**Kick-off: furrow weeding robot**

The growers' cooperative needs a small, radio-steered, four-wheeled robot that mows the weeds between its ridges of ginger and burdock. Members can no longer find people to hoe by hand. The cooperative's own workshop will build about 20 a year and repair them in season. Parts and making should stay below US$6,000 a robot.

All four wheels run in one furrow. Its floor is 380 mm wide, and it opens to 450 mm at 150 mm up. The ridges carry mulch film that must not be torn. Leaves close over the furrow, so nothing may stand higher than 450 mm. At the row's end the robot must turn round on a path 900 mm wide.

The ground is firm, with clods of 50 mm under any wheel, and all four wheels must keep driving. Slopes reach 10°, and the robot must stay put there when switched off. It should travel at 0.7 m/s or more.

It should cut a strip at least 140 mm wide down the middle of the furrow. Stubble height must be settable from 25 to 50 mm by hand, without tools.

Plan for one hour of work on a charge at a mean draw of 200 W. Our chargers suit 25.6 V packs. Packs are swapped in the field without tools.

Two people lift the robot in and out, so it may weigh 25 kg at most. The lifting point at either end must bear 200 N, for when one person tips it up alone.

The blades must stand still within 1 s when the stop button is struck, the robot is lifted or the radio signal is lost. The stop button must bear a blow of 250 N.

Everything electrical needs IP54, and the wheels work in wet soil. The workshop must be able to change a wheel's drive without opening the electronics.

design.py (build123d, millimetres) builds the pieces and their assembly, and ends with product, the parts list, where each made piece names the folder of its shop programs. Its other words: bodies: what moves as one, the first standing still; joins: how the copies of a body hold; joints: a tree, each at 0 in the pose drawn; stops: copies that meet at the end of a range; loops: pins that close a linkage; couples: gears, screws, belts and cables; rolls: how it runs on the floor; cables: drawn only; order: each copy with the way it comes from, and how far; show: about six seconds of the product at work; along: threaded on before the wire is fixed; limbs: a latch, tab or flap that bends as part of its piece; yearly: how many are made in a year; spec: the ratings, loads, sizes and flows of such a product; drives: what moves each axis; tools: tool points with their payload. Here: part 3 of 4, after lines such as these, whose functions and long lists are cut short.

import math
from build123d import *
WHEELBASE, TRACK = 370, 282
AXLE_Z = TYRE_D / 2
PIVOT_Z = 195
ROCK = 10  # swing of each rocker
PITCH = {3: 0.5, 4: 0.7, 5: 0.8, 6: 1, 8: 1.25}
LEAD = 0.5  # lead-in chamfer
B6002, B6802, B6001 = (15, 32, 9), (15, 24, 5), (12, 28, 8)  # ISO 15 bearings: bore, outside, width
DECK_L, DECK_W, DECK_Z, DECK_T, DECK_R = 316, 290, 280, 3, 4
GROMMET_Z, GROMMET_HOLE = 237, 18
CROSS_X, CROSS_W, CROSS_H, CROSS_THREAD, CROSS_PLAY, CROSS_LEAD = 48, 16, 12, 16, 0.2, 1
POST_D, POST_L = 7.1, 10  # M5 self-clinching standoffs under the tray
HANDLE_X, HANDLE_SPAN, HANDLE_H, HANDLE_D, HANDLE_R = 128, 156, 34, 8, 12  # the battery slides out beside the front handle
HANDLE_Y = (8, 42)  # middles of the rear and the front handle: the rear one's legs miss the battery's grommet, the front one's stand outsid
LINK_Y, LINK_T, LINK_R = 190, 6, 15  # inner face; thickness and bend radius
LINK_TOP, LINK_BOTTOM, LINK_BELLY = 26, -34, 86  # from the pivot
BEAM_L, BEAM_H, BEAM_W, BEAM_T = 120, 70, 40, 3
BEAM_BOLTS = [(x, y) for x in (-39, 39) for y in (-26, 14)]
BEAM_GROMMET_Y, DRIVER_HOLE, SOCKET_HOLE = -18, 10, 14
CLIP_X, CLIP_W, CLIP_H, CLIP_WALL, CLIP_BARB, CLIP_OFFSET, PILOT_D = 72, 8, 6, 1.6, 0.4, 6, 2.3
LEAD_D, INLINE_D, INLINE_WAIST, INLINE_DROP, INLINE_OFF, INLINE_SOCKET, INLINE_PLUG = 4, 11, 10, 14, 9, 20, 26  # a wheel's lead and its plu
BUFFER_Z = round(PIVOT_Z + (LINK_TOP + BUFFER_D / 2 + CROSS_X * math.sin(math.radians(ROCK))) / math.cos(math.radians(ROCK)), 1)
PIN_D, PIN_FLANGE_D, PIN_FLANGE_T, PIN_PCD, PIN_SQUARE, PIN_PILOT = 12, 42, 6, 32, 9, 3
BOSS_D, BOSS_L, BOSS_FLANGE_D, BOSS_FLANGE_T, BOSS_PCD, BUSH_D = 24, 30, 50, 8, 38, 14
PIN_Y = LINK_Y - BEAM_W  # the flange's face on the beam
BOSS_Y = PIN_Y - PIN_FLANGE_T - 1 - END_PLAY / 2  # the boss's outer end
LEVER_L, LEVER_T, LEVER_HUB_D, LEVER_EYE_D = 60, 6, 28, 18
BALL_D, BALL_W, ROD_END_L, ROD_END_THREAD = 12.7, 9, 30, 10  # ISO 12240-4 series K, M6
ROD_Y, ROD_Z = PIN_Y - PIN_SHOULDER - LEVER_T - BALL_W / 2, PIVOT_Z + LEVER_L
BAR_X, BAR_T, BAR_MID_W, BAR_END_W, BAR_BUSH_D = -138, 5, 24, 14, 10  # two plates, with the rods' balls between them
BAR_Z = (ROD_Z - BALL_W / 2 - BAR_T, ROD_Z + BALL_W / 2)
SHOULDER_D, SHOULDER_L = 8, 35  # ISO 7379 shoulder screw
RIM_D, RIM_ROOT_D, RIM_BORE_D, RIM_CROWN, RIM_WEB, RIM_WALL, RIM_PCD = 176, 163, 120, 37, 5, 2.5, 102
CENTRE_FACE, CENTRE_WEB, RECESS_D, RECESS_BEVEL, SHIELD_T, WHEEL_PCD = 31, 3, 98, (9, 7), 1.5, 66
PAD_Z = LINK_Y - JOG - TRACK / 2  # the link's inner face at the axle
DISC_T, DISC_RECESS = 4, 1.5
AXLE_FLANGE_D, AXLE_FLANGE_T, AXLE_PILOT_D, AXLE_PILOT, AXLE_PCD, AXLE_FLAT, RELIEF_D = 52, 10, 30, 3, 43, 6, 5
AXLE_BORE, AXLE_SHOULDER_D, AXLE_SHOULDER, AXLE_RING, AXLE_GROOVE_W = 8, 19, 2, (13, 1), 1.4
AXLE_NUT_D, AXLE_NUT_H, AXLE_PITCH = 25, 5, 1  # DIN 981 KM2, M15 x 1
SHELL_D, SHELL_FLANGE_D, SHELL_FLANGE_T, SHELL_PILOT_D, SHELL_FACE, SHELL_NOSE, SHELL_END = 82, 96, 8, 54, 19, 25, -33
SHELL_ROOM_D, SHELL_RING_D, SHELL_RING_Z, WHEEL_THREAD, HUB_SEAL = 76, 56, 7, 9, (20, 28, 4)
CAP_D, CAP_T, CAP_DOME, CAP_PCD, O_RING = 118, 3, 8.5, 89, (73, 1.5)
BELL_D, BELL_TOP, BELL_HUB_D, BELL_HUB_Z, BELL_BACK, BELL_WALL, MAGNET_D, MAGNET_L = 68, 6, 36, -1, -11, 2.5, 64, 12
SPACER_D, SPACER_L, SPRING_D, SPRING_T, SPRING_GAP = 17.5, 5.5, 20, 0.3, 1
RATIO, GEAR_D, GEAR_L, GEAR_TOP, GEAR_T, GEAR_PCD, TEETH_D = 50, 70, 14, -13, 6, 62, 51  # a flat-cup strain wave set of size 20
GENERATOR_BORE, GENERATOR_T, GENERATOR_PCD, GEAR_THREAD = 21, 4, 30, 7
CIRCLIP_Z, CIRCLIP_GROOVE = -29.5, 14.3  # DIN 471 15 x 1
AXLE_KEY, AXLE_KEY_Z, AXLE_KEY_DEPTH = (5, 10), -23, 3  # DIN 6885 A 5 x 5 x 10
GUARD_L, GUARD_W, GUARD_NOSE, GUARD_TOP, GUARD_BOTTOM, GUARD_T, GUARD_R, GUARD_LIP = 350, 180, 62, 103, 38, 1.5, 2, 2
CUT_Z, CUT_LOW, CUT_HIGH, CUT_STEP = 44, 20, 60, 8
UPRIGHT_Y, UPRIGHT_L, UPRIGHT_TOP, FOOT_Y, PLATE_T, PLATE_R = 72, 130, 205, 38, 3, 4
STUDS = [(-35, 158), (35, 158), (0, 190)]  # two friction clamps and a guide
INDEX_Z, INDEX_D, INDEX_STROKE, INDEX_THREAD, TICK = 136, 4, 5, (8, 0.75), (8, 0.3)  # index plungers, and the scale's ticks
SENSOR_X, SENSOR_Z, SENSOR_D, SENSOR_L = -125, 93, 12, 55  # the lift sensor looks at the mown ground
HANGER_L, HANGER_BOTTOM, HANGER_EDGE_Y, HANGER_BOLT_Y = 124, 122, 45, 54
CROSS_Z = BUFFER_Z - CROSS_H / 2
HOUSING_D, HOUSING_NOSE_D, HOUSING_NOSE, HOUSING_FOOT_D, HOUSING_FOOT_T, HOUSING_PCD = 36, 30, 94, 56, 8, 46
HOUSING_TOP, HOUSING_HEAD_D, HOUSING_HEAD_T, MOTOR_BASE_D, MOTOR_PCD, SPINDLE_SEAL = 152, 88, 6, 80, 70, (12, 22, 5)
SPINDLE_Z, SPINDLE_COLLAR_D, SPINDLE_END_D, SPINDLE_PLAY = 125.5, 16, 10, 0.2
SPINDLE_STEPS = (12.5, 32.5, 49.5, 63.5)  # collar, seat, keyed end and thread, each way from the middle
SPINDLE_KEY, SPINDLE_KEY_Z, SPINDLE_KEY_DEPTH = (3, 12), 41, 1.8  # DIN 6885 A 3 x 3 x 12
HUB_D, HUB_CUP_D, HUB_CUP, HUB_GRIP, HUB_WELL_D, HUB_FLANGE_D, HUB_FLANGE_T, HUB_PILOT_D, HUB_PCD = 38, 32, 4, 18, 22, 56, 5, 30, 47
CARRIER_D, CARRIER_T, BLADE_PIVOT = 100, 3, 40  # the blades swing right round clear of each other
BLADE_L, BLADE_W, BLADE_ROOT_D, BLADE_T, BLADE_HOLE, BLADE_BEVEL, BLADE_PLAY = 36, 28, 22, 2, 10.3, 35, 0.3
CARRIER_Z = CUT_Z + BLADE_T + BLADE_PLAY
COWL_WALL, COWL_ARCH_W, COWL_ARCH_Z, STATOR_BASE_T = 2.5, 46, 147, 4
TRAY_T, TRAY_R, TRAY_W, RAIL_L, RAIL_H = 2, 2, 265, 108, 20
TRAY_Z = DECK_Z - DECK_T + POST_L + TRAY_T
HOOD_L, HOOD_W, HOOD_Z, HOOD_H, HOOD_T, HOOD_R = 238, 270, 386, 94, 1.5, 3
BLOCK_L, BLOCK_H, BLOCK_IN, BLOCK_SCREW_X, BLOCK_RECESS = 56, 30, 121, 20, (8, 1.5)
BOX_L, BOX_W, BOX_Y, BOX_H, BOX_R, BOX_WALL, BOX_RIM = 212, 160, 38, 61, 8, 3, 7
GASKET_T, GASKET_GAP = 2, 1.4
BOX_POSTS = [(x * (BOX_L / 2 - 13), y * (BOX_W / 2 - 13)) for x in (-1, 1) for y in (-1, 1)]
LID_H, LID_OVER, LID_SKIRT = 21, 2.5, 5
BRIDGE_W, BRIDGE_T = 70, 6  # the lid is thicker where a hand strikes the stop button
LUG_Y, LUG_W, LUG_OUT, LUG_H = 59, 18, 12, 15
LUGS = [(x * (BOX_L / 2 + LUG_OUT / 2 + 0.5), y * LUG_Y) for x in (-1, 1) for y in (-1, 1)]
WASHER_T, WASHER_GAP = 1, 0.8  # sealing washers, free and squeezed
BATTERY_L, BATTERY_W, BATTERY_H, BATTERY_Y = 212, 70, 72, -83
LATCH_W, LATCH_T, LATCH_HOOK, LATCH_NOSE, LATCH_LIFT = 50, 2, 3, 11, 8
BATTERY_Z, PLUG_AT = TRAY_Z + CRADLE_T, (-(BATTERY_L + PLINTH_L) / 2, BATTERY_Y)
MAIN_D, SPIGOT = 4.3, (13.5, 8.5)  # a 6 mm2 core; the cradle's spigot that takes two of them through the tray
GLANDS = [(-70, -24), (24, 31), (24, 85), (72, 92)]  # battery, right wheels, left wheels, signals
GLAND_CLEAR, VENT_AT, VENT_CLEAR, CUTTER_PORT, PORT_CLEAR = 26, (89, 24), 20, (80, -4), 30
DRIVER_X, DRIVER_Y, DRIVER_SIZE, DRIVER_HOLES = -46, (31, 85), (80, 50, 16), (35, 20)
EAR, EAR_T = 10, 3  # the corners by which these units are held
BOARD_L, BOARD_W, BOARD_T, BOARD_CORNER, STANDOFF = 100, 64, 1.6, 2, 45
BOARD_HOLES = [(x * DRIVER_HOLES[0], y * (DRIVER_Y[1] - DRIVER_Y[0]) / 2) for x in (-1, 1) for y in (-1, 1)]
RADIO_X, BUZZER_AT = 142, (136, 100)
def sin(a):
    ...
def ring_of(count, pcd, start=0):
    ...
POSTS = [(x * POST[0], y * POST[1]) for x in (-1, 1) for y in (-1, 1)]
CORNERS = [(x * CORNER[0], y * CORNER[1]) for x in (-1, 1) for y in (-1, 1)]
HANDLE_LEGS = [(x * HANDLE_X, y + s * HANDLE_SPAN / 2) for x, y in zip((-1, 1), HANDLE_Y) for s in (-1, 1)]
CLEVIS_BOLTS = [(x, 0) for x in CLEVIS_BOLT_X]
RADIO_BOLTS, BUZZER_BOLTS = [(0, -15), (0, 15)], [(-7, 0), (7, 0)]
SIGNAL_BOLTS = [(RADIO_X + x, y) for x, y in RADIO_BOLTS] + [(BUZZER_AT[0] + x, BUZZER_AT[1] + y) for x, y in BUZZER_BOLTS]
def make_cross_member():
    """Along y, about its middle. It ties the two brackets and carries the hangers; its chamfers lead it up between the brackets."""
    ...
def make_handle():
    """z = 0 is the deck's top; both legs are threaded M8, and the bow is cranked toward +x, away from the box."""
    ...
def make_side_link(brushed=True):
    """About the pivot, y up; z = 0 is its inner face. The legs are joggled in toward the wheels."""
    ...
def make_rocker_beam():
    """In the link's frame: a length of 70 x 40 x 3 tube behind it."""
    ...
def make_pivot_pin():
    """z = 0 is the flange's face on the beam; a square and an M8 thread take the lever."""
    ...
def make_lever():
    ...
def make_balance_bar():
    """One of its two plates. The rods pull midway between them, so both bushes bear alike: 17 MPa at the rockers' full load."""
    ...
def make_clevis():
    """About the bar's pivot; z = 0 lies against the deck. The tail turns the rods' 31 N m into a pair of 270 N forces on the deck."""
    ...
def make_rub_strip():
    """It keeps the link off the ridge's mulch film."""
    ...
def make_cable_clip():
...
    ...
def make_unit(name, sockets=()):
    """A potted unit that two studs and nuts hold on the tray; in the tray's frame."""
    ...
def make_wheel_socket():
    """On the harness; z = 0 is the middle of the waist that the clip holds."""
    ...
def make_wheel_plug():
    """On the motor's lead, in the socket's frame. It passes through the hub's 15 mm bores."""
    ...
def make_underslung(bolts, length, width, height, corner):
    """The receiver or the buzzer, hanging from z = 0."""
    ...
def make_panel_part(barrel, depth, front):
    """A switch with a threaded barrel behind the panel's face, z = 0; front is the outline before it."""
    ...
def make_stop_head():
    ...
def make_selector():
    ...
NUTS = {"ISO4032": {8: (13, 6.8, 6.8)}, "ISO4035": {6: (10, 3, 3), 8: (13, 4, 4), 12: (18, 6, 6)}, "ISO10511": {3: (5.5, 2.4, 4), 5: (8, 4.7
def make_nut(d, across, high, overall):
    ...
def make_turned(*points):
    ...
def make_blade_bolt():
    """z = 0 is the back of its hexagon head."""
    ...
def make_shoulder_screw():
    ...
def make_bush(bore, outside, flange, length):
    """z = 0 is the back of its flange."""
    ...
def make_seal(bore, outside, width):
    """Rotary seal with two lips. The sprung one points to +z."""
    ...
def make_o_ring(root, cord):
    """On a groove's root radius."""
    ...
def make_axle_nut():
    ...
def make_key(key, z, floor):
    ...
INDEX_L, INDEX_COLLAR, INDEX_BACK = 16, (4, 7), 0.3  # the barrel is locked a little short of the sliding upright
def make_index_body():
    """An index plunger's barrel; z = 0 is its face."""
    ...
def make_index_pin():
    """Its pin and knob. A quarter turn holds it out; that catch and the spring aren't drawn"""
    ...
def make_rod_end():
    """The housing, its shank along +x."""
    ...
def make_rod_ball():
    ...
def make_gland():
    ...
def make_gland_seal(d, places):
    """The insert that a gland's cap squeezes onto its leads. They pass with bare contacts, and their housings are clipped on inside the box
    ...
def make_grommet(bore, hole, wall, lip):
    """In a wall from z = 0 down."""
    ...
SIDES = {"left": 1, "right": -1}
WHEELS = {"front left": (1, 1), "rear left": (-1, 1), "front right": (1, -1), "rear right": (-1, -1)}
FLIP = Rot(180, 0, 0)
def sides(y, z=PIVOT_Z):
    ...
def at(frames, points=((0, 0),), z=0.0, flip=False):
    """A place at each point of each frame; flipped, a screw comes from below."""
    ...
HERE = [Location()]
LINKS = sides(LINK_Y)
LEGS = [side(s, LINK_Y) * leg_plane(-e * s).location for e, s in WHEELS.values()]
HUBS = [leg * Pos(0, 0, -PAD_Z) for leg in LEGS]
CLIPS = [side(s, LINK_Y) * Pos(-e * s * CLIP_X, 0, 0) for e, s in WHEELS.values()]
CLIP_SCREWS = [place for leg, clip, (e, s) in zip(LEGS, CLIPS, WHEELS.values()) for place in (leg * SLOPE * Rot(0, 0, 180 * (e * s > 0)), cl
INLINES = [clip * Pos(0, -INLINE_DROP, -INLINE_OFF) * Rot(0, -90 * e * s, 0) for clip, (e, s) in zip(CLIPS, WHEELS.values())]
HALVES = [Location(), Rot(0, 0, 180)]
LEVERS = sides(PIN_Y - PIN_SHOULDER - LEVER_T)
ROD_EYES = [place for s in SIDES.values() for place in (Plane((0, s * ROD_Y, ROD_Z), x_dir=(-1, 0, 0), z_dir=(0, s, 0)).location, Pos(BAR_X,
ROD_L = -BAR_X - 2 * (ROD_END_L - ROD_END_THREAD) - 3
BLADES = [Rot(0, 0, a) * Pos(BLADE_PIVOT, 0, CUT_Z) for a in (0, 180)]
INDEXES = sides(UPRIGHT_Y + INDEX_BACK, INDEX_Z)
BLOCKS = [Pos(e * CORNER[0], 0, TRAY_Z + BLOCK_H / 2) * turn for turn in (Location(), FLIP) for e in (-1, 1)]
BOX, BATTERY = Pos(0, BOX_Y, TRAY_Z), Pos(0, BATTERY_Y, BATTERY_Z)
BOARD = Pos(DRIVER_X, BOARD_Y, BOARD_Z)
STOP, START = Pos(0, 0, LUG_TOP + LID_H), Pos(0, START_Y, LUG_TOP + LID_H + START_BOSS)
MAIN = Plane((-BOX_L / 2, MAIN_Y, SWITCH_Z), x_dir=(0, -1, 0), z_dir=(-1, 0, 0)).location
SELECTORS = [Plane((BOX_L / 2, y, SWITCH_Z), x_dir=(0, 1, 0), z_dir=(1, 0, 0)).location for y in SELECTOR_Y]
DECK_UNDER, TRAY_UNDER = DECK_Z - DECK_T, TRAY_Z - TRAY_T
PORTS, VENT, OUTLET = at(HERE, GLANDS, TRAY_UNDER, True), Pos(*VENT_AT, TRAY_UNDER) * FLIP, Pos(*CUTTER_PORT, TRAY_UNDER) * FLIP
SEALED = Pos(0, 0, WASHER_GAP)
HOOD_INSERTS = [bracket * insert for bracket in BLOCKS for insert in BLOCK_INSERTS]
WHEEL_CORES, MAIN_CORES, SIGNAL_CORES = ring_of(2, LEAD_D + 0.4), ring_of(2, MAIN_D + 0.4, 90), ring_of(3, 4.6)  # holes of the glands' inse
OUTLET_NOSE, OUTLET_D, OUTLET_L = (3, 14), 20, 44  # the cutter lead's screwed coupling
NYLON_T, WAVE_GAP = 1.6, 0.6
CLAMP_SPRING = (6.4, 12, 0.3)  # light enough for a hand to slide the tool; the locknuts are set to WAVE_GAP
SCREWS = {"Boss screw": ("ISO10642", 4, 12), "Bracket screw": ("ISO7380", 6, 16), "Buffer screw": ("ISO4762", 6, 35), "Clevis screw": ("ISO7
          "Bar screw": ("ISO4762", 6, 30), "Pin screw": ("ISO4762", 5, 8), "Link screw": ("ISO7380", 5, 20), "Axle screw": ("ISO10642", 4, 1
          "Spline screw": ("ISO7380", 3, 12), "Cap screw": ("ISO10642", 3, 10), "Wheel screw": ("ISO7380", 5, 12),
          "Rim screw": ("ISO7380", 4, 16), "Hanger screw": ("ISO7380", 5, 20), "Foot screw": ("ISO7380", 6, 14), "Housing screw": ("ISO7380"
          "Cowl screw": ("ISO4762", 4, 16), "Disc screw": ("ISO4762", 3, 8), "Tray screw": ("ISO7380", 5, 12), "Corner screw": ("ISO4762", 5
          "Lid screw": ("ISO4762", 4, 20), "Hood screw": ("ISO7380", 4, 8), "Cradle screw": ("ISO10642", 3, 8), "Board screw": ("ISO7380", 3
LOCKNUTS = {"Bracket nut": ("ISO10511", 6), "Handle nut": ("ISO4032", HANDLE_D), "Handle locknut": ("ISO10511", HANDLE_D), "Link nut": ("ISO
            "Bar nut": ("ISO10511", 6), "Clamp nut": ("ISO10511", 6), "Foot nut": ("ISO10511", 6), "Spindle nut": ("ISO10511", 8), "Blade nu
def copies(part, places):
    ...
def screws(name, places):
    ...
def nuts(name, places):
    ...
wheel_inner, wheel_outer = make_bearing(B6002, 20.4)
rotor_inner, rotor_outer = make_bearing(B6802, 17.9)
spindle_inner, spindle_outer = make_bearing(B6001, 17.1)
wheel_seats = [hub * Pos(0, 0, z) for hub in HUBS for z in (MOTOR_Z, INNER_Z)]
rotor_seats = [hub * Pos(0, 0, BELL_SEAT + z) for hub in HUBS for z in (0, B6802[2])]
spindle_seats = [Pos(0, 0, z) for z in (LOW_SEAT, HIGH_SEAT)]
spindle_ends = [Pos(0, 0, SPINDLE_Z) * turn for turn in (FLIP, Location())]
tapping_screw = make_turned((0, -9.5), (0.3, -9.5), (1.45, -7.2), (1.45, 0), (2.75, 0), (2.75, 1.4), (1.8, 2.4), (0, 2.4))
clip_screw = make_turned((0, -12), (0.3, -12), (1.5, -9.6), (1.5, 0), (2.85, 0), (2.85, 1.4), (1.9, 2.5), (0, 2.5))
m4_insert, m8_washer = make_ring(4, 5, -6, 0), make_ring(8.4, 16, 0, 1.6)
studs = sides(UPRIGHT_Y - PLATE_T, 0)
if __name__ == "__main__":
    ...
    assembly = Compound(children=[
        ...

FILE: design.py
        *copies(make_cross_member(), [Pos(e * CROSS_X, 0, BUFFER_Z) for e in (-1, 1)]),  # Cross member
        *copies(make_grommet(12, GROMMET_HOLE, DECK_T, 2), sides(DECK_W / 2, GROMMET_Z) + [f * Pos(0, LINK_TOP, BEAM_GROMMET_Y) * Rot(-90, 0, 0) for f in LINKS] + [Pos(*PLUG_AT, DECK_Z)]),  # Grommet
        *copies(make_handle(), [Pos(0, y, DECK_Z) * turn * Pos(HANDLE_X, 0, 0) for turn, y in zip(HALVES[::-1], HANDLE_Y)]),  # Handle
        *nuts("Handle nut", at(HERE, HANDLE_LEGS, DECK_Z)),  # Handle nut
        *nuts("Handle locknut", at(HERE, HANDLE_LEGS, DECK_UNDER, True)),  # Handle locknut
        Pos(RADIO_X, 0, DECK_UNDER) * make_underslung(RADIO_BOLTS, 28, 42, 16, 3),  # Receiver-1
        Pos(*BUZZER_AT, DECK_UNDER) * make_underslung(BUZZER_BOLTS, 24, 24, 20, 11),  # Buzzer-1
        *screws("Signal screw", at(HERE, SIGNAL_BOLTS, DECK_Z)),  # Signal screw

        Pos(BAR_X, 0, DECK_UNDER) * make_clevis(),  # Clevis-1
        *screws("Clevis screw", at([Pos(BAR_X, 0)], CLEVIS_BOLTS, DECK_Z)),  # Clevis screw
        *copies(make_balance_bar(), [Pos(BAR_X, 0, z) for z in BAR_Z]),  # Balance bar
        *copies(make_bush(SHOULDER_D, BAR_BUSH_D, 15, BAR_T + 1), [Pos(BAR_X, 0, BAR_Z[0]) * FLIP, Pos(BAR_X, 0, BAR_Z[1] + BAR_T)]),  # Bar bush
        Pos(BAR_X, 0, DECK_UNDER) * make_shoulder_screw(),  # Shoulder screw-1
        *copies(make_rod_end(), ROD_EYES),  # Rod end
        *copies(make_rod_ball(), ROD_EYES),  # Rod ball
        *screws("Rod screw", at(ROD_EYES[::2], z=-BALL_W / 2, flip=True)),  # Rod screw
        *screws("Bar screw", at(ROD_EYES[1::2], z=BALL_W / 2 + BAR_T)),  # Bar screw
        *nuts("Bar nut", at(ROD_EYES[1::2], z=-BALL_W / 2 - BAR_T, flip=True)),  # Bar nut
        *copies(make_turned((0, -ROD_L), (3, -ROD_L, 0.6), (3, 0), (0, 0)), [Pos((BAR_X + ROD_L) / 2, s * ROD_Y, ROD_Z) * Rot(0, 90, 0) for s in SIDES.values()]),  # Rod
        *nuts("Rod nut", [eye * Pos(ROD_END_L, 0, 0) * Rot(0, 90, 0) for eye in ROD_EYES]),  # Rod nut

        *copies(make_side_link(), LINKS),  # Side link
        *copies(make_rocker_beam(), LINKS),  # Rocker beam

        *screws("Link screw", at(LINKS, BEAM_BOLTS, LINK_T)),  # Link screw
        *nuts("Link nut", at(LINKS, BEAM_BOLTS, -BEAM_T, True)),  # Link nut
        *copies(make_rub_strip(), at(LINKS, z=LINK_T)),  # Rub strip
        *copies(make_cable_clip(), CLIPS),  # Cable clip
        *copies(make_lead_guard(), HUBS),  # Lead guard
        *copies(clip_screw, at(CLIP_SCREWS, [(0, -CLIP_OFFSET)], LINK_T)),  # Clip screw
        *copies(make_wheel_socket(), INLINES),  # Wheel socket
        *copies(make_wheel_plug(), INLINES),  # Wheel plug
        *copies(make_pivot_pin(), sides(PIN_Y)),  # Pivot pin
        *screws("Pin screw", at(sides(PIN_Y), ring_of(4, PIN_PCD, 45), BEAM_T)),  # Pin screw
        *copies(make_lever(), LEVERS),  # Lever
        *copies(m8_washer, at(LEVERS, flip=True)),  # Lever washer
        *nuts("Lever nut", at(LEVERS, z=-1.6, flip=True)),  # Lever nut

        *copies(make_axle(), HUBS),  # Axle
        *copies(make_o_ring(AXLE_GROOVE_R, AXLE_RING[1]), at(HUBS, z=AXLE_GROOVE_Z)),  # Axle ring
        *copies(make_seal_sleeve(), HUBS),  # Seal sleeve
        *copies(make_axle_flange(), HUBS),  # Axle flange
        *copies(make_axle_nut(), at(HUBS, z=PAD_Z)),  # Axle nut
        *copies(make_potting(), HUBS),  # Potting
        *copies(make_lead_sleeve(), HUBS),  # Lead sleeve
        *copies(make_hub_disc(), at(LEGS, z=LINK_T)),  # Hub disc
        *screws("Axle screw", at(LEGS, ring_of(4, AXLE_PCD, 45), LINK_T + DISC_T)),  # Axle screw
        *copies(make_hub_shell(), HUBS),  # Hub shell
        *copies(make_seal(*HUB_SEAL), at(HUBS, z=SHELL_NOSE - 1 - HUB_SEAL[2])),  # Hub seal
        *copies(wheel_inner, wheel_seats),  # Wheel bearing inner
        *copies(wheel_outer, wheel_seats),  # Wheel bearing outer
        *copies(make_wheel_stator(), HUBS),  # Wheel stator
        *copies(make_ring(31, 52, HALL_Z, HALL_Z + 1.6), HUBS),  # Hall board
        *copies(make_ring(57, MAGNET_D - 0.06, MAGNET_Z, BELL_TOP), HUBS),  # Wheel rotor
        *copies(make_rotor_bell(), HUBS),  # Rotor bell
        *copies(rotor_inner, rotor_seats),  # Rotor bearing inner
        *copies(rotor_outer, rotor_seats),  # Rotor bearing outer
        *copies(make_rotor_spacer(), at(HUBS, z=BELL_SEAT)),  # Rotor spacer
        *copies(make_bowed_washer(B6002[0] + 0.2, SPRING_D - 0.2, SPRING_T, SPRING_GAP), at(HUBS, z=SPRING_Z)),  # Stack spring
        *copies(make_key(AXLE_KEY, AXLE_KEY_Z, B6002[0] / 2 - AXLE_KEY_DEPTH), HUBS),  # Axle key
        *copies(make_wave_generator(), HUBS),  # Wave generator
        *screws("Generator screw", at(HUBS, GENERATOR_BOLTS, GEAR_TOP - GENERATOR_T, True)),  # Generator screw
        *copies(make_flexspline(), HUBS),  # Flexspline
        *copies(make_circular_spline(), HUBS),  # Circular spline
        *screws("Spline screw", at(HUBS, ring_of(6, GEAR_PCD), GEAR_SEAT + GEAR_T)),  # Spline screw
        *copies(make_circlip(), at(HUBS, z=CIRCLIP_Z)),  # Circlip
        *copies(make_hub_cap(), HUBS),  # Hub cap
        *copies(make_o_ring(GROOVE_R, O_RING[1]), at(HUBS, z=GROOVE_Z)),  # O-ring
        *screws("Cap screw", at(HUBS, ring_of(6, CAP_PCD), SHELL_END - CAP_T, True)),  # Cap screw

        *copies(make_tyre(), HUBS),  # Tyre
        *copies(make_rim_half(), [hub * turn for hub in HUBS for turn in (Location(), FLIP)]),  # Rim half
        *copies(make_wheel_centre(), HUBS),  # Wheel centre
        *copies(m4_insert, at(HUBS, ring_of(6, RIM_PCD), RIM_WEB, True)),  # Rim insert
        *screws("Rim screw", at(HUBS, ring_of(6, RIM_PCD), -RIM_WEB, True)),  # Rim screw
        *copies(make_wheel_shield(), at(HUBS, z=SHELL_FACE + CENTRE_WEB)),  # Wheel shield
        *screws("Wheel screw", at(HUBS, ring_of(4, WHEEL_PCD), SHELL_FACE + CENTRE_WEB + SHIELD_T)),  # Wheel screw

        *copies(make_hanger(), HALVES),  # Hanger
        *copies(make_turned((2.5, -0.9), (3.2, -0.9), (3.2, 0), (4.35, 0), (4.35, 2), (2.5, 2)), at(HALVES, [(e * CROSS_X, HANGER_BOLT_Y) for e in (-1, 1)], CROSS_Z - PLATE_T, True)),  # Hanger nut
        *screws("Hanger screw", at(HALVES, [(e * CROSS_X, HANGER_BOLT_Y) for e in (-1, 1)], CROSS_Z + CROSS_H)),  # Hanger screw
        *copies(make_upright(), HALVES),  # Upright
        *copies(make_turned((0, 0), (3, 0), (3, 16, 0.6), (0, 16)), at(studs, STUDS[:2])),  # Clamp stud
        *copies(make_turned((0, 0), (3, 0), (3, 8, 0.6), (0, 8)), at(studs, STUDS[2:])),  # Guide stud
        *copies(make_ring(6.4, 12, 0, NYLON_T), at(studs, STUDS[:2], 2 * PLATE_T)),  # Clamp washer
        *copies(make_bowed_washer(*CLAMP_SPRING, WAVE_GAP), at(studs, STUDS[:2], 2 * PLATE_T + NYLON_T + WAVE_GAP)),  # Clamp spring
        *nuts("Clamp nut", at(studs, STUDS[:2], 2 * PLATE_T + NYLON_T + WAVE_GAP)),  # Clamp nut
        *copies(make_index_body(), INDEXES),  # Index body
        *copies(make_index_pin(), INDEXES),  # Index pin
        *copies(make_nut(8, *NUTS["ISO4035"][8]), at(INDEXES, z=PLATE_T - INDEX_BACK)),  # Index nut
        Pos(0, 0, GUARD_UNDER) * make_guard_top(),  # Guard top-1
        *copies(make_guard_skirt(), at(HALVES, z=GUARD_BOTTOM)),  # Guard skirt
        Pos(SENSOR_X, 0, SENSOR_Z) * make_turned((0, 0), (SENSOR_D / 2, 0, LEAD), (SENSOR_D / 2, SENSOR_L - 8), (4, SENSOR_L - 8), (3, SENSOR_L), (0, SENSOR_L)),  # Lift sensor-1
        *copies(make_nut(12, *NUTS["ISO4035"][12]), [Pos(SENSOR_X, 0, GUARD_TOP), Pos(SENSOR_X, 0, GUARD_UNDER) * FLIP]),  # Sensor nut
        *screws("Foot screw", at(HERE, FOOT_BOLTS, GUARD_UNDER, True)),  # Foot screw
        *nuts("Foot nut", at(HERE, FOOT_BOLTS, GUARD_TOP + PLATE_T)),  # Foot nut
        Location() * make_spindle_housing(),  # Spindle housing-1
        *screws("Housing screw", at(HERE, ring_of(4, HOUSING_PCD), GUARD_UNDER, True)),  # Housing screw
        Pos(0, 0, SEAL_Z + SPINDLE_SEAL[2]) * FLIP * make_seal(*SPINDLE_SEAL),  # Spindle seal-1
        *copies(spindle_inner, spindle_seats),  # Spindle bearing inner
        *copies(spindle_outer, spindle_seats),  # Spindle bearing outer
        Pos(0, 0, LOW_SEAT + B6001[2]) * make_bearing_sleeve(),  # Bearing sleeve-1
        Pos(0, 0, SPINDLE_Z) * make_spindle(),  # Spindle-1
        *copies(make_key(SPINDLE_KEY, SPINDLE_KEY_Z, SPINDLE_END_D / 2 - SPINDLE_KEY_DEPTH), spindle_ends),  # Spindle key
        *copies(m8_washer, at(spindle_ends, z=SPINDLE_STEPS[1] + HUB_GRIP)),  # Spindle washer
        *nuts("Spindle nut", at(spindle_ends, z=SPINDLE_STEPS[1] + HUB_GRIP + 1.6)),  # Spindle nut
        Location() * make_cutter_stator(),  # Cutter stator-1
        Location() * make_cutter_rotor(),  # Cutter rotor-1
        *screws("Motor screw", at(HERE, MOTOR_BOLTS, HOUSING_TOP - HOUSING_HEAD_T, True)),  # Motor screw
        Pos(0, 0, HOUSING_TOP) * make_cowl_gasket(),  # Cowl gasket-1
        Location() * make_lead_seal(),  # Lead seal-1
        Location() * make_cowl(),  # Cowl-1
        *copies(m4_insert, at(HERE, COWL_BOLTS, HOUSING_TOP + STATOR_BASE_T, True)),  # Cowl insert
        *screws("Cowl screw", at(HERE, COWL_BOLTS, HOUSING_TOP - HOUSING_HEAD_T, True)),  # Cowl screw
        Pos(0, 0, HUB_Z) * make_ring(SPINDLE_END_D + 0.04, SHIM_D, -SHIM_T, 0),  # Hub shim-1
        Location() * make_blade_hub(),  # Blade hub-1
        Pos(0, 0, CARRIER_Z) * make_blade_disc(),  # Blade disc-1
        *screws("Disc screw", at(HERE, DISC_BOLTS, HUB_SEAT + HUB_FLANGE_T)),  # Disc screw
        *copies(make_blade(), BLADES),  # Blade
        *copies(make_blade_bolt(), BLADES),  # Blade bolt
        *nuts("Blade nut", at(BLADES, z=HUB_SEAT - CUT_Z)),  # Blade nut

        Pos(0, 0, TRAY_Z) * make_tray(),  # Tray-1
        *screws("Tray screw", at(HERE, POSTS, TRAY_Z)),  # Tray screw
        *copies(make_hood_bracket(), BLOCKS),  # Hood bracket
        *screws("Corner screw", at(HERE, CORNERS, TRAY_Z + BLOCK_H)),  # Corner screw
        *copies(m4_insert, HOOD_INSERTS),  # Hood insert
        Pos(0, 0, HOOD_Z) * make_hood(),  # Hood-1
        *screws("Hood screw", at(HOOD_INSERTS, z=HOOD_T)),  # Hood screw
        BOX * make_box(),  # Box-1
        *copies(make_gasket(), [BOX, BOX * Pos(0, 0, BOX_H - GASKET_GAP)]),  # Gasket
        *copies(make_ring(5, 6, -7, 0), at([BOX], BOX_POSTS, flip=True)),  # Box insert
        *screws("Box screw", at([BOX], BOX_POSTS, -TRAY_T, True)),  # Box screw
        BOX * Pos(0, 0, BOX_H) * make_lid(),  # Lid-1
        *copies(m4_insert, at([BOX], LUGS, BOX_H - LID_SKIRT)),  # Lid insert
        *screws("Lid screw", at([BOX], LUGS, BOX_H + LUG_H - 5)),  # Lid screw
        STOP * SEALED * make_panel_part(22, 34, [(14.5, 0), (14.5, 8, 1), (0, 8)]),  # Stop switch-1
        STOP * SEALED * make_stop_head(),  # Stop head-1
        START * SEALED * make_panel_part(22, 28, [(13, 0), (13, 2), (9, 2), (9, 4.5, 0.8), (0, 4.5)]),  # Start button-1
        MAIN * SEALED * make_panel_part(22, 20, [(13, 0), (13, 4, 1), (9, 4), (9, 2), (6, 2), (6, 10, 1), (0, 10)]),  # Main switch-1
        OUTLET * SEALED * make_turned((0, -12), (11, -12), (11, 0), (13, 0), (13, OUTLET_NOSE[0]), (OUTLET_D / 2, OUTLET_NOSE[0]), (OUTLET_D / 2, OUTLET_NOSE[1], LEAD), (0, OUTLET_NOSE[1])),  # Cutter socket-1
        OUTLET * SEALED * make_turned((0, OUTLET_NOSE[1]), (OUTLET_D / 2, OUTLET_NOSE[1]), (OUTLET_D / 2, OUTLET_NOSE[0] + 3), (12, OUTLET_NOSE[0] + 3, LEAD), (12, 20, 1), (9.5, 20), (9.5, OUTLET_L - 8), (6, OUTLET_L), (0, OUTLET_L)),  # Cutter plug-1
        *copies(make_nut(22, 25, 4, 4), at([STOP], z=-BRIDGE_T, flip=True) + at([START, MAIN], z=-BOX_WALL, flip=True) + [Pos(*CUTTER_PORT, TRAY_Z)]),  # Panel nut
        *copies(make_selector(), at(SELECTORS, z=WASHER_GAP)),  # Selector
        *copies(make_ring(22, 26, 0, WASHER_T), [STOP, START, MAIN, OUTLET]),  # Switch washer
        *copies(make_ring(16, 19, 0, WASHER_T), PORTS + SELECTORS),  # Gland washer
        *copies(make_gland(), at(PORTS, z=WASHER_GAP)),  # Gland
        PORTS[0] * make_gland_seal(MAIN_D, MAIN_CORES),  # Power seal-1
        *copies(make_gland_seal(LEAD_D, WHEEL_CORES), PORTS[1:3]),  # Wheel lead seal
        PORTS[3] * make_gland_seal(3, SIGNAL_CORES),  # Signal seal-1
        *copies(make_nut(16, 20, 5, 5), at(HERE, GLANDS, TRAY_Z) + at(SELECTORS, z=-BOX_WALL, flip=True)),  # Gland nut
        VENT * SEALED * make_turned((0, -8), (6, -8), (6, 0), (8, 0), (8, 6, 1), (0, 6)),  # Vent-1
        VENT * make_ring(12, 16, 0, WASHER_T),  # Vent washer-1
        Pos(*VENT_AT, TRAY_Z) * make_nut(12, 15, 5, 5),  # Vent nut-1
        *copies(make_wheel_driver(), [Pos(DRIVER_X, y, TRAY_Z) for y in DRIVER_Y]),  # Wheel driver
        Pos(0, 0, TRAY_Z) * make_unit("cutter", CUTTER_SOCKETS.values()),  # Cutter driver-1
        Pos(0, 0, TRAY_Z) * make_unit("relay"),  # Brake relay-1
        Pos(0, 0, TRAY_Z) * make_unit("block"),  # Fuse block-1
        Pos(0, 0, TRAY_Z) * make_unit("contactor"),  # Contactor-1
        *copies(make_turned((0, 0), (1.5, 0), (1.5, 10, 0.35), (0, 10)), at(HERE, UNIT_STUDS, TRAY_UNDER)),  # Unit stud
        *nuts("Unit nut", at(HERE, UNIT_NUTS, TRAY_Z + EAR_T)),  # Unit nut
        *copies(make_turned((0, 8), (1.5, 8), (1.5, 0), (2.75, 0), (2.75, STANDOFF), (1.5, STANDOFF), (1.5, STANDOFF - 8), (0, STANDOFF - 8)), at([BOARD], BOARD_HOLES, -STANDOFF)),  # Standoff
        BOARD * make_control_board(),  # Control board-1
        *screws("Board screw", at([BOARD], BOARD_HOLES, BOARD_T)),  # Board screw
        Location() * make_battery_cradle(),  # Battery cradle-1
        *copies(make_turned((1.5, -0.9), (2.1, -0.9), (2.1, 0), (3.15, 0), (3.15, 1.5), (1.5, 1.5)), at(HERE, CRADLE_BOLTS, TRAY_UNDER, True)),  # Cradle nut
        *screws("Cradle screw", at(HERE, CRADLE_BOLTS, BATTERY_Z)),  # Cradle screw
        Pos(*PLUG_AT, DOCK_Z) * make_battery_plug(),  # Battery plug-1
        *copies(tapping_screw, at(HERE, DOCK_SCREWS, DOCK_Z + EAR_T)),  # Plug screw
        BATTERY * make_battery(),  # Battery-1
        BATTERY * make_gauge(),  # Battery gauge-1
        *copies(make_grip(), [BATTERY * turn for turn in HALVES]),  # Battery grip
    ])


# ================================================================ the product
def of(name, *numbers):
    return [f"{name}-{n}" for n in numbers]


def share(name, each, k=0):
    """The copies of a piece that belong to the k-th wheel or side."""
    return of(name, *range(k * each + 1, (k + 1) * each + 1))


def shares(k, **counts):
    return [copy for name, each in counts.items() for copy in share(name.replace("_", " "), each, k)]


def made(name, material, finish, **more):
    return {name: {"folder": name.lower().replace(" ", "_"), "material": material, "finish": finish, **more}}


def bought(name, what, finish=None, material=None, grams=None, **more):
    given = {"finish": finish, "material": material, "grams": grams}
    return {name: {"bought": what, **{key: value for key, value in given.items() if value}, **more}}


def thread(male, d, pitch, z0, z1, x=0, y=0):
    return {"male": male, "d": d, "pitch": pitch, "from": [x, y, z0], "to": [x, y, z1]}


def tapped(points, d, z0, z1):
    return [thread(False, d, PITCH[d], z0, z1, x, y) for x, y in points]


SHEET, BILLET, STAINLESS = "aluminium 5052-H32", "aluminium 6061-T6", "stainless steel 303"
TOUGH = "alloy steel 42CrMo4"  # as sold, about 30 HRC: the square carries 36 N m
HARDENING = "stainless steel 420"
WHEEL_MOTOR = "frameless brushless motor 64 x 15, 24 V 80 W 3300 rpm"
REDUCER = f"strain wave reducer, flat-cup component set size 20, {RATIO}:1, {GEAR_D} x {GEAR_L}, 17 N m rated"
CUTTER_MOTOR = "frameless brushless motor 58 x 30, 24 V 200 W 4500 rpm, potted windings"
PACK = "slide-in LiFePO4 battery pack 25.6 V 10 Ah, IP54, with 50 A terminal fuse, 60 A protection board, thermistor and charge gauge"
PLUNGER = f"index plunger M8 x 0.75 with rest position, pin {INDEX_D}, stroke {INDEX_STROKE}"
STOP_UNIT = "emergency stop switch 22 mm, 2 NC, 24 V 3 A, IP65"
BUFFER = "stop roller 15 x 16, rubber bonded on a 12 x 6.2 steel sleeve"
ROD_END = "rod end ISO 12240-4 K, M6 female"
SEALING = {"Box screw": 2.2}  # grams; it passes the box's floor inside its gasket, and its O-ring isn't drawn
PANEL_THREAD = [thread(True, 22, 1, 0, -12)]

pieces = {
    **made("Deck", SHEET, "aluminium"), **made("Pivot bracket", SHEET, "aluminium"), **made("Pivot boss", BILLET, "aluminium"), **made("Cross member", BILLET, "aluminium"),
    **made("Handle", "stainless steel 304", "stainless steel"), **made("Clevis", BILLET, "aluminium"), **made("Balance bar", BILLET, "aluminium"),
    **made("Side link", BILLET, "aluminium"), **made("Rocker beam", "aluminium 6063-T6", "aluminium"), **made("Rub strip", "rubber EPDM", "black rubber"), **made("Cable clip", "PA12", "black plastic"),
    **made("Pivot pin", TOUGH, "nickel"), **made("Lever", TOUGH, "nickel"),
    **made("Axle", STAINLESS, "stainless steel"), **made("Axle flange", BILLET, "aluminium"), **made("Seal sleeve", HARDENING, "stainless steel"), **made("Lead guard", "PA12", "black plastic"),
    **made("Hub disc", BILLET, "aluminium"), **made("Hub shell", BILLET, "#232527 anodised"), **made("Hub cap", BILLET, "#232527 anodised"),
    **made("Rotor bell", BILLET, "aluminium"), **made("Rotor spacer", BILLET, "aluminium"),
    **made("Rim half", "PA12", "#e2762c plastic"), **made("Wheel centre", "PA12", "#e0a81e plastic"), **made("Wheel shield", SHEET, "#232527 anodised"),
    **made("Hanger", SHEET, "#232527 anodised"), **made("Upright", SHEET, "aluminium"), **made("Guard top", "steel DC01", "#767c72 paint"), **made("Guard skirt", "steel DC01", "#767c72 paint"),
    **made("Spindle housing", BILLET, "aluminium"), **made("Bearing sleeve", BILLET, "aluminium"), **made("Spindle", HARDENING, "stainless steel"), **made("Blade hub", BILLET, "aluminium"), **made("Blade disc", "stainless steel 304", "stainless steel"),
    **made("Blade", HARDENING, "stainless steel"), **made("Cowl", "PA12", "#4a4e50 paint"), **made("Cowl gasket", "foam", "dark grey foam"),
    **made("Tray", SHEET, "aluminium"), **made("Hood", SHEET, "#fbfcff paint"), **made("Hood bracket", "PA12", "#e2862c plastic"), **made("Box", "PA12", "#f0f0ec paint"), **made("Lid", "PA12", "#f0f0ec paint"),
    **made("Gasket", "foam", "dark grey foam"), **made("Battery cradle", "PA12", "#d8dad4 plastic"), **made("Control board", "FR4", "green"),

    **{name: {"bought": f"{kind} M{d}x{length}", "finish": "stainless steel"} for name, (kind, d, length) in SCREWS.items() if name not in SEALING},
    **{name: {"bought": f"button head sealing screw M{d} x {length} with O-ring under the head", "finish": "stainless steel", "material": "stainless steel 304", "grams": SEALING[name],
              "threads": [thread(True, d, PITCH[d], 0, -length)]} for name, (_, d, length) in SCREWS.items() if name in SEALING},
    **{name: {"bought": f"{kind} M{d}", "finish": "stainless steel"} for name, (kind, d) in LOCKNUTS.items()},
    **{name: {"bought": "INSERT M4x6"} for name in ("Rim insert", "Cowl insert", "Hood insert", "Lid insert")},
    **bought("Box insert", "INSERT M5x7"), **bought("Tray post", f"STANDOFF M5x{POST_L}"), **bought("Hanger nut", "CLINCH M5"), **bought("Cradle nut", "CLINCH M3"),
    **bought("Clamp stud", "STUD M6x16"), **bought("Guide stud", "STUD M6x8"), **bought("Unit stud", "STUD M3x10"),
    **bought("Lever washer", "ISO7089 M8", "stainless steel"), **bought("Spindle washer", "ISO7089 M8", "stainless steel"), **bought("Clamp washer", "NYLON M6"),
    **bought("Clamp spring", "bowed spring washer 6.4 x 12 x 0.3, 1 high, 27 N at 0.6", "stainless steel", "stainless spring steel 301", 0.2, flexible=True),
    **bought("Index nut", "ISO4035 M8x0.75", "stainless steel"), **bought("Sensor nut", "ISO4035 M12x1", "stainless steel"), **bought("Rod", f"ROD M6x{ROD_L}", "stainless steel"),
    **bought("Clip screw", "TAPPING 3x12", "stainless steel"), **bought("Plug screw", "TAPPING 2.9x9.5", "stainless steel"),
    **bought("Index body", PLUNGER, "stainless steel", STAINLESS, 5, threads=[thread(True, *INDEX_THREAD, 0, INDEX_L - 5)]), **bought("Index pin", PLUNGER, "black plastic", HARDENING, 5),
    **bought("Axle nut", "slotted round nut DIN 981 KM2, M15 x 1", "stainless steel", "stainless steel 304", 10, threads=[thread(False, B6002[0], AXLE_PITCH, 0, AXLE_NUT_H)]),

    **bought("Stack spring", "bowed spring washer 15.2 x 19.8 x 0.3, 2 high, 30 N at 1", "steel", "spring steel", 0.3, flexible=True),
    **bought("Wheel bearing inner", "BEARING 6002"), **bought("Wheel bearing outer", "BEARING 6002"), **bought("Rotor bearing inner", "BEARING 6802"), **bought("Rotor bearing outer", "BEARING 6802"),
    **bought("Spindle bearing inner", "BEARING 6001"), **bought("Spindle bearing outer", "BEARING 6001"), **bought("O-ring", f"ORING {O_RING[0]}x{O_RING[1]}", "black rubber", "rubber NBR"),
    **bought("Axle ring", f"ORING {AXLE_RING[0]}x{AXLE_RING[1]}", "black rubber", "rubber NBR"), **bought("Gland", "GLAND M16", "black plastic"),
    **{f"{name} washer": {"bought": f"sealing washer M{d} x {WASHER_T} mm", "finish": "black rubber", "material": "rubber EPDM", "grams": 0.2} for name, d in (("Switch", 22), ("Gland", 16), ("Vent", 12))},
    **{name: {"bought": f"M16 gland seal insert {holes} mm", "finish": "black rubber", "material": "rubber NBR", "grams": 0.7} for name, holes in (("Power seal", "2 x 4.3"), ("Wheel lead seal", "2 x 4"), ("Signal seal", "3 x 3"))},
    **bought("Hub seal", "rotary double-lip seal 20 x 28 x 4", "black rubber", "rubber NBR", 3), **bought("Spindle seal", "rotary double-lip seal 12 x 22 x 5", "black rubber", "rubber NBR", 3),
    **bought("Pivot bush", "flanged polymer bush 12 x 14 x 12", "dark grey plastic", "acetal (POM)", 1), **bought("Bar bush", "flanged polymer bush 8 x 10 x 6", "dark grey plastic", "acetal (POM)", 0.4),
    **bought("Buffer", BUFFER, "black rubber", "rubber NR", 1), **bought("Buffer sleeve", BUFFER, "stainless steel", "stainless steel 304", 10),
    **bought("Grommet", "grommet 12 x 18 for a 3 mm wall", "black rubber", "rubber EPDM", 2), **bought("Lead seal", "slide-in grommet 7.5 for an 11 mm notch", "black rubber", "rubber EPDM", 0.4),
    **bought("Potting", "silicone potting compound, 1.2 ml", "light grey rubber", "silicone", 1.4), **bought("Lead sleeve", "self-fusing silicone tape, wound 0.3 thick", "light grey rubber", "silicone", 0.2),
    **bought("Shoulder screw", f"shoulder screw ISO 7379 {SHOULDER_D} x {SHOULDER_L}, M6", "stainless steel", "stainless steel 304", 21, threads=[thread(True, 6, 1, -SHOULDER_L, -SHOULDER_L - 9.5)]),
    **bought("Rod end", ROD_END, "stainless steel", "stainless steel 304", 19, threads=[{"male": False, "d": 6, "pitch": 1, "from": [ROD_END_L, 0, 0], "to": [ROD_END_L - ROD_END_THREAD - 4, 0, 0]}]),
    **bought("Rod ball", ROD_END, "chrome", "stainless steel 420", 5),
    **bought("Axle key", "parallel key DIN 6885 A 5 x 5 x 10", "steel", "steel C45", 2), **bought("Spindle key", "parallel key DIN 6885 A 3 x 3 x 12", "steel", "steel C45", 1),
    **bought("Hub shim", "shim ring DIN 988 10 x 16 x 1", "stainless steel", "stainless spring steel 301", 1),
    **bought("Circlip", "circlip DIN 471 15 x 1", "blackened steel", "spring steel", 1, flexible=True),
    **bought("Blade bolt", "mower blade shoulder bolt 10 x 2.3, M6", "zinc steel", "bolt steel 23MnB4", 9, threads=[thread(True, 6, 1, 4, 14)]),
    **bought("Tyre", "flat-free lug tyre 240 x 60", "#3a3230 rubber", "rubber", 600),
    **bought("Wheel stator", WHEEL_MOTOR, "copper", "electrical steel M270-35A", 125), **bought("Wheel rotor", WHEEL_MOTOR, "steel", "mild steel S235", 55), **bought("Hall board", "Hall sensor ring, three channels, 5 V", "green plastic", "FR4", 4),
    **bought("Wave generator", REDUCER, "steel", "bearing steel 100Cr6", 55), **bought("Flexspline", REDUCER, "steel", "alloy steel 42CrMo4", 38), **bought("Circular spline", REDUCER, "blackened steel", "ductile iron", 74),
    **bought("Cutter stator", CUTTER_MOTOR, "copper", "electrical steel M270-35A", 230, threads=tapped(MOTOR_BOLTS, 4, HOUSING_TOP, HOUSING_TOP + STATOR_BASE_T + 4)),
    **bought("Cutter rotor", CUTTER_MOTOR, "blackened steel", "mild steel S235", 150),
    **bought("Battery", PACK, "#1c1d24 plastic", "ABS V0", 2150), **bought("Battery gauge", PACK, "#d8dad4 plastic", "PC", 5), **bought("Battery grip", PACK, "#d8dad4 plastic", "ABS V0", 3),
    **bought("Battery plug", "blind-mate battery connector, 2 poles, 60 A, IP65 when mated", "#e8e4da plastic", "PA6", 14),
    **bought("Wheel socket", "keyed inline socket, 3 x 8 A and 5 signal poles, IP65", "black plastic", "PA6", 5), **bought("Wheel plug", "keyed inline plug, 3 x 8 A and 5 signal poles, IP65", "black plastic", "PA6", 4),
    **bought("Cutter socket", "keyed panel socket 22 mm, 3 poles, 30 A, IP67", "black plastic", "PA6", 16, threads=PANEL_THREAD + [thread(True, OUTLET_D, 1, *OUTLET_NOSE)]),
    **bought("Cutter plug", "keyed cable plug with coupling nut, 3 poles, 30 A, IP67", "black plastic", "PA6", 20, threads=[thread(False, OUTLET_D, 1, OUTLET_NOSE[0] + 3, OUTLET_NOSE[1])]),
    **bought("Wheel driver", "dual brushless motor driver 24 V 2 x 8 A, Hall inputs, current limit, brakes when disabled", "#232527 anodised", BILLET, 105),
    **bought("Cutter driver", "brushless motor driver 24 V 25 A with current limit and speed output", "#232527 anodised", BILLET, 60),
    **bought("Brake relay", "motor brake relay, 2 changeover contacts 25 A with 0.47 ohm resistors on the closed side, coil 24 V 1.8 W", "black plastic", "PBT-GF30 V0", 65),
    **bought("Fuse block", "four-way fuse block 32 V 60 A with return bus, blade fuses 15 A, 15 A, 25 A and a separately fed 2 A", "black plastic", "PA6-GF30 V0", 45),
    **bought("Contactor", "DC contactor 60 A, coil 24 V 1.8 W", "black plastic", "PBT-GF30 V0", 45),
    **bought("Lift sensor", "ultrasonic proximity switch M12 x 1, 25 to 150 mm, 10 to 30 V, PNP 200 mA, IP67", "nickel", "brass C360", 20, threads=[thread(True, SENSOR_D, 1, 0, SENSOR_L - 8)]),
    **bought("Receiver", "sealed 2.4 GHz radio receiver 5 V 0.2 W with failsafe", "#c4c6bc plastic", "ASA", 20, threads=tapped(RADIO_BOLTS, 3, 0, -7)),
    **bought("Buzzer", "sealed buzzer 24 V 0.4 W", "#8a8c6e plastic", "ASA", 12, threads=tapped(BUZZER_BOLTS, 3, 0, -7)),
    **bought("Stop switch", STOP_UNIT, "yellow plastic", "PA6", 22, threads=PANEL_THREAD), **bought("Stop head", STOP_UNIT, "#d8303a plastic", "PA6", 8),
    **bought("Start button", "push button 22 mm, 1 NO, 24 V 3 A, IP65", "#4f8088 plastic", "PA6", 16, threads=PANEL_THREAD),
    **bought("Main switch", "main switch 22 mm, 32 V 10 A, IP65", "#9a9c9e plastic", "PA6", 28, threads=PANEL_THREAD),
    **bought("Selector", "selector switch 16 mm, 24 V 1 A, IP65", "black plastic", "PA6", 10, threads=[thread(True, 16, 1.5, 0, -12)]),
    **bought("Panel nut", "panel nut M22 x 1", "black plastic", "PA6", 1.5, threads=[thread(False, 22, 1, 0, 4)]),
    **bought("Gland nut", "gland locknut M16 x 1.5", "black plastic", "PA6", 1, threads=[thread(False, 16, 1.5, 0, 5)]),
    **bought("Vent", "membrane vent M12 x 1.5", "black plastic", "PA6", 2, threads=[thread(True, 12, 1.5, 0, -8)]),
    **bought("Vent nut", "gland locknut M12 x 1.5", "black plastic", "PA6", 0.6, threads=[thread(False, 12, 1.5, 0, 5)]),
    **bought("Standoff", f"female-female standoff M3 x {STANDOFF}", "aluminium", BILLET, 2.8, threads=[thread(False, 3, 0.5, 0, 8), thread(False, 3, 0.5, STANDOFF, STANDOFF - 8)]),
}

# ---------------------------------------------------------------- bodies and joints
UP, DOWN = [0, 0, 1], [0, 0, -1]
bodies = {
    "chassis": ["Deck-1"],
    "balance bar": [*shares(0, Balance_bar=2, Bar_bush=2, Bar_screw=2, Bar_nut=2), *of("Rod ball", 2, 4)],
    "battery": shares(0, Battery=1, Battery_gauge=1, Battery_grip=2),
    "tool": shares(0, Upright=2, Clamp_stud=4, Guide_stud=2, Clamp_washer=4, Clamp_spring=4, Clamp_nut=4, Guard_top=1, Guard_skirt=2, Lift_sensor=1, Sensor_nut=2, Foot_screw=4, Foot_nut=4,
                   Spindle_housing=1, Housing_screw=4, Spindle_seal=1, Spindle_bearing_outer=2, Bearing_sleeve=1, Cutter_stator=1, Motor_screw=4, Cowl_gasket=1, Lead_seal=1, Cowl=1, Cowl_insert=2, Cowl_screw=2),
    "cutter": shares(0, Spindle=1, Spindle_bearing_inner=2, Spindle_key=2, Spindle_washer=2, Spindle_nut=2, Cutter_rotor=1, Hub_shim=1, Blade_hub=1, Blade_disc=1, Disc_screw=6, Blade_bolt=2, Blade_nut=2),
    "first blade": ["Blade-1"], "second blade": ["Blade-2"],
}
BAR_SWING = round(math.degrees(math.asin(LEVER_L * sin(ROCK) / ROD_Y)), 1)
GLAND_SEALS = shares(0, Power_seal=1, Wheel_lead_seal=2, Signal_seal=1)
joints, stops, loops, couples, drives = [], [], [], [], []
# A wheel's plug holds by the friction of its seal and contacts ("press")
# A tyre is stretched onto its rim ("press"), but its torque goes through its walls, which the rim screws squeeze by 3 mm
# Pressed bearing rings also get retaining compound, and screws without a locknut get threadlocker; neither is listed as a join
joins = [
    *[[post, "Deck-1", "press"] for post in share("Tray post", 8)], *[[f"Bar bush-{n}", f"Balance bar-{n}", "press"] for n in (1, 2)],
    *[[fastener, "Tray-1", "press"] for fastener in shares(0, Unit_stud=len(UNIT_STUDS), Cradle_nut=4)], *[[part, "Battery-1", "glue"] for part in shares(0, Battery_gauge=1, Battery_grip=2)],
    *[[rubber, sleeve, "glue"] for rubber, sleeve in zip(share("Buffer", 4), share("Buffer sleeve", 4))],
    ["Guard skirt-1", "Guard top-1", "weld"], ["Guard skirt-2", "Guard top-1", "weld"], ["Guard skirt-1", "Guard skirt-2", "weld"],
    ["Spindle seal-1", "Spindle housing-1", "press"], *[[ring, "Spindle-1", "press"] for ring in share("Spindle bearing inner", 2)],
    *[[insert, "Cowl-1", "press"] for insert in share("Cowl insert", 2)], *[[insert, "Box-1", "press"] for insert in share("Box insert", 4) + share("Lid insert", 4)],
    *[[insert, f"Hood bracket-{k + 1}", "press"] for k in range(4) for insert in share("Hood insert", 2, k)],
    ["Grommet-5", "Deck-1", "snap"], *[[seal, f"Gland-{n}", "press"] for n, seal in enumerate(GLAND_SEALS, 1)],
]

for k, (name, s) in enumerate(SIDES.items()):
    rocker, n = f"{name} rocker", k + 1
    bodies[rocker] = shares(k, Side_link=1, Rocker_beam=1, Link_screw=4, Link_nut=4, Rub_strip=1, Cable_clip=2, Lead_guard=2, Clip_screw=4, Wheel_socket=2, Wheel_plug=2, Pivot_pin=1, Pin_screw=4,
                            Lever=1, Lever_washer=1, Lever_nut=1, Rod_screw=1, Axle=2, Axle_ring=2, Seal_sleeve=2, Axle_flange=2, Axle_nut=2, Potting=2, Lead_sleeve=2, Hub_disc=2, Axle_screw=8,
                            Wheel_bearing_inner=4, Wheel_stator=2, Hall_board=2, Rotor_bearing_inner=4, Rotor_spacer=2, Stack_spring=2, Axle_key=2, Flexspline=2, Circlip=2)
    bodies[rocker] += [f"Grommet-{n + 2}", f"Rod ball-{2 * k + 1}"]
    bodies[f"{name} pin"] = [f"Index pin-{n}"]
    bodies[f"{name} rod"] = shares(k, Rod=1, Rod_end=2, Rod_nut=2)
    joints.append({"name": rocker, "type": "hinge", "on": "chassis", "moves": rocker, "at": [0, s * (BOSS_Y - BOSS_L / 2), PIVOT_Z], "axis": [0, 1, 0], "range": [-ROCK, ROCK], "holds_by": "load"})
    joints.append({"name": f"{name} pin", "type": "slide", "on": "chassis", "moves": f"{name} pin", "at": [0, s * UPRIGHT_Y, INDEX_Z], "axis": [0, s, 0], "range": [0, INDEX_STROKE]})
    stops += [{"joint": f"{name} pin", "at": end, "between": [f"Index pin-{n}", f"Index body-{n}"]} for end in (0, INDEX_STROKE)]
    stops += [{"joint": rocker, "at": way * ROCK, "between": [f"Rocker beam-{n}", f"Buffer-{2 * k + 1 + (way * s > 0)}"]} for way in (-1, 1)]
    joins += [*[[bush, f"Pivot boss-{n}", "press"] for bush in share("Pivot bush", 2, k)], [f"Rub strip-{n}", f"Side link-{n}", "glue"],
              [f"Grommet-{n}", "Deck-1", "snap"], [f"Grommet-{n + 2}", f"Rocker beam-{n}", "snap"],
              *[[nut, f"Hanger-{n}", "press"] for nut in share("Hanger nut", 2, k)], *[[stud, f"Upright-{n}", "press"] for stud in shares(k, Clamp_stud=2, Guide_stud=1)]]

joints.append({"name": "balance bar", "type": "hinge", "on": "chassis", "moves": "balance bar", "at": [BAR_X, 0, ROD_Z], "axis": UP, "range": [-BAR_SWING, BAR_SWING]})
for name, s in SIDES.items():
    joints.append({"name": f"{name} rod", "type": "ball", "on": "balance bar", "moves": f"{name} rod", "at": [BAR_X, s * ROD_Y, ROD_Z], "axis": UP, "range": [-7, 7], "slack": True})
    loops.append({"between": [f"{name} rod", f"{name} rocker"], "at": [0, s * ROD_Y, ROD_Z], "axis": [0, 1, 0], "type": "ball"})

for k, (name, (e, s)) in enumerate(WHEELS.items()):
    wheel, rotor, n = f"{name} wheel", f"{name} rotor", k + 1
    bodies[wheel] = shares(k, Hub_shell=1, Hub_seal=1, Wheel_bearing_outer=2, Circular_spline=1, Spline_screw=6, Hub_cap=1, Cap_screw=6, Tyre=1, Rim_half=2, Wheel_centre=1, Rim_insert=6, Rim_screw=6, Wheel_shield=1, Wheel_screw=4) + [f"O-ring-{n}"]
    bodies[rotor] = shares(k, Wheel_rotor=1, Rotor_bell=1, Rotor_bearing_outer=2, Wave_generator=1, Generator_screw=4)
    joints += [{"name": body, "type": "hinge", "on": f"{name.split()[1]} rocker", "moves": body, "at": [e * WHEELBASE / 2, s * TRACK / 2, AXLE_Z], "axis": [0, 1, 0]} for body in (wheel, rotor)]
    couples.append({"follows": rotor, "drive": wheel, "ratio": RATIO + 1, "between": [f"Wave generator-{n}", f"Circular spline-{n}"], "unit": True})
    # 0.23 N m rated and 0.36 peak, times 51 at 60 %. A skid turn on firm soil needs 6.6 N m; unpowered, the gear's drag of 2 N m holds the robot on 15 degrees.
    drives.append({"joint": wheel, "by": [f"Wheel stator-{n}", f"Wheel rotor-{n}"], "rated": 7, "peak": 11, "speed": 388, "brake": False})
    outer, inner = share("Wheel bearing outer", 2, k)
    joins += [[outer, f"Hub shell-{n}", "press"], [inner, f"Hub cap-{n}", "press"], [f"Hub seal-{n}", f"Hub shell-{n}", "press"], [f"Wheel stator-{n}", f"Axle-{n}", "glue"], [f"Hall board-{n}", f"Wheel stator-{n}", "glue"],
              [f"Wheel rotor-{n}", f"Rotor bell-{n}", "glue"], *[[ring, f"Rotor bell-{n}", "press"] for ring in share("Rotor bearing outer", 2, k)], [f"Circlip-{n}", f"Axle-{n}", "snap"], [f"Potting-{n}", f"Axle-{n}", "glue"],
              [f"Wheel socket-{n}", f"Cable clip-{n}", "snap"], [f"Wheel plug-{n}", f"Wheel socket-{n}", "press"],
              *[[insert, f"Wheel centre-{n}", "press"] for insert in share("Rim insert", 6, k)], *[[f"Tyre-{n}", rim, "press"] for rim in share("Rim half", 2, k)]]

PINS_OUT, PINS_IN = ({f"{name} pin": stroke for name in SIDES} for stroke in (INDEX_STROKE, 0))
joints += [
    # Set by hand with the robot stopped: the pins are pulled to their rest, and the sprung nylon washers carry the tool until they are back in.
    {"name": "tool height", "type": "slide", "on": "chassis", "moves": "tool", "at": [0, 0, STUDS[0][1]], "axis": UP, "range": [LIFTS[0], LIFTS[-1]], "after": PINS_OUT, "holds_by": ["Index pin-1", "Upright-1"]},
    {"name": "battery", "type": "slide", "on": "chassis", "moves": "battery", "at": [0, BATTERY_Y, BATTERY_Z + BATTERY_H / 2], "axis": [1, 0, 0], "range": [0, BATTERY_L], "comes_out": True,
     "after": {"battery latch": LATCH_LIFT}, "holds_by": ["Battery cradle-1", "Battery-1"]},
    {"name": "cutter", "type": "hinge", "on": "tool", "moves": "cutter", "at": [0, 0, SPINDLE_Z], "axis": UP},
    *[{"name": name, "type": "hinge", "on": "cutter", "moves": name, "at": [e * BLADE_PIVOT, 0, CUT_Z + BLADE_T / 2], "axis": UP} for name, e in (("first blade", 1), ("second blade", -1))],
]
stops += [{"joint": "tool height", "at": lift, "between": ["Clamp stud-1", "Hanger-1"]} for lift in (LIFTS[0], LIFTS[-1])] + [{"joint": "battery", "at": 0, "between": ["Battery-1", "Battery cradle-1"]}]
limbs = [{"name": "battery latch", "of": "Battery cradle-1", "box": [[LATCH_X, BATTERY_Y - LATCH_W / 2 - 1, LATCH_Z - 2 * LATCH_HOOK], [HOOD_L / 2, BATTERY_Y + LATCH_W / 2 + 1, LATCH_Z + 3 * LATCH_T]],
          "at": [LATCH_X, BATTERY_Y, LATCH_Z + LATCH_T / 2], "axis": [0, -1, 0], "range": [0, LATCH_LIFT]}]
drives.append({"joint": "cutter", "by": ["Cutter stator-1", "Cutter rotor-1"], "rated": 0.4, "peak": 0.9, "speed": 27000, "brake": False})


# ---------------------------------------------------------------- order of assembly
def put(names, way=None, travel=30, **more):
    return {"put": names, **({"from": way, "travel": travel} if way else {}), **more}


def group(name, *steps):
    return {"group": name, "steps": list(steps)}


def wheel_steps(k):
    """One hub drive with its wheel, built aside. Motor and gear go onto the axle in the open, and the shell comes over them from outside."""
    n, out = k + 1, [0, list(WHEELS.values())[k][1], 0]
    inward, radial = [-v for v in out], Plane(HUBS[k]).x_dir
    bearing = lambda kind, m: [f"{kind} bearing {ring}-{2 * k + m}" for ring in ("inner", "outer")]
    return [
        group(f"shell {n}", put([f"Hub shell-{n}"]), put([f"Hub seal-{n}"], inward, 70), put(bearing("Wheel", 1), inward, 60)),
        group(f"rotor {n}", put([f"Rotor bell-{n}"]), put([f"Wheel rotor-{n}"], out, 20), put(bearing("Rotor", 1), out, 25), put(bearing("Rotor", 2), out, 20),
              put([f"Wave generator-{n}"], inward, 10), put(share("Generator screw", 4, k), inward, 15)),
        group(f"stator {n}", put([f"Wheel stator-{n}"]), put([f"Hall board-{n}"], out, 10)),
        group(f"cap {n}", put([f"Hub cap-{n}"]), put(bearing("Wheel", 2), out, 30), put([f"O-ring-{n}"], out, 20), put([f"Circular spline-{n}"], out, 10), put(share("Spline screw", 6, k), out, 20)),
        group(f"rim {n}", put([f"Wheel centre-{n}"]), put(share("Rim insert", 6, k), inward, 12), put([f"Rim half-{2 * k + 1}"], inward, 40), put([f"Tyre-{n}"], inward, 70),
              put([f"Rim half-{2 * k + 2}"], inward, 40), put(share("Rim screw", 6, k), inward, 55)),
        group(f"wheel {n}", put([f"Axle-{n}"]), put([f"@stator {n}"], inward, 60), put([f"Potting-{n}"], in_place="poured"), put([f"@rotor {n}"], inward, 55),
              put([f"Rotor spacer-{n}"], inward, 40), put([f"Stack spring-{n}"], inward, 30), put([f"Axle key-{n}"], path=[list(radial * 6), list(Vector(inward) * 30)]),
              put([f"Flexspline-{n}"], inward, 40), put([f"Circlip-{n}"], inward, 15),
              put([f"@shell {n}"], out, 80), put([f"Axle ring-{n}"], out, 25), put([f"Seal sleeve-{n}"], out, 30), put([f"Axle flange-{n}"], out, 20),
              put([f"Lead sleeve-{n}"], in_place="wound"), put([f"Axle nut-{n}"], out, 10),
              put([f"@cap {n}"], inward, 35), put(share("Cap screw", 6, k), inward, 15),
              put([f"@rim {n}"], out, 85), put([f"Wheel shield-{n}"], out, 25), put(share("Wheel screw", 4, k), out, 30), put([f"Lead guard-{n}"], out, 20)),
    ]


def rocker_steps(k):
    """One rocker with its two wheels, built aside, and the bracket that it turns in."""
    n, out = k + 1, [0, list(SIDES.values())[k], 0]
    inward = [-v for v in out]
    screw = lambda m: put([f"Clip screw-{m + 1}"], list(Plane(CLIP_SCREWS[m]).z_dir), 15)
    ends = ((2 * k, 1), (2 * k + 1, -1))
    clips = [step for m, e in ends for step in (put([f"Cable clip-{m + 1}"], inward, 15), screw(2 * m + 1), put([f"Wheel socket-{m + 1}"], path=[list(Vector(inward) * 14), [e * 15, 0, 0]]))]
    plugs = [step for m, e in ends for step in (screw(2 * m), put([f"Wheel plug-{m + 1}"], [e, 0, 0], 10))]
    return [
        group(f"bracket {n}", put([f"Pivot boss-{n}"]), put([f"Pivot bush-{2 * k + 1}"], out, 15), put([f"Pivot bush-{2 * k + 2}"], inward, 15), put([f"Pivot bracket-{n}"], out, 15),
              put(share("Boss screw", 4, k), out, 15)),
        *wheel_steps(2 * k), *wheel_steps(2 * k + 1),
        group(f"rocker {n}", put([f"Rocker beam-{n}"]), put([f"Grommet-{n + 2}"], UP, 10), put([f"Pivot pin-{n}"], inward, 50), put(share("Pin screw", 4, k), out, 50), put([f"Side link-{n}"], out, 25),
              put(share("Link screw", 4, k), out, 25), put(share("Link nut", 4, k), inward, 45), put([f"Rub strip-{n}"], out, 10), *clips,
              put([f"@wheel {2 * k + 1}"], inward, 100), put([f"@wheel {2 * k + 2}"], inward, 100), put(share("Hub disc", 2, k), out, 20), put(share("Axle screw", 8, k), out, 25), *plugs),
        group(f"rod {n}", put([f"Rod-{n}"]), put([f"Rod nut-{2 * k + 1}"], [1, 0, 0], 20), put([f"Rod nut-{2 * k + 2}"], [-1, 0, 0], 20),
              put([f"Rod end-{2 * k + 1}", f"Rod ball-{2 * k + 1}"], [1, 0, 0], 20), put([f"Rod end-{2 * k + 2}", f"Rod ball-{2 * k + 2}"], [-1, 0, 0], 20)),
    ]
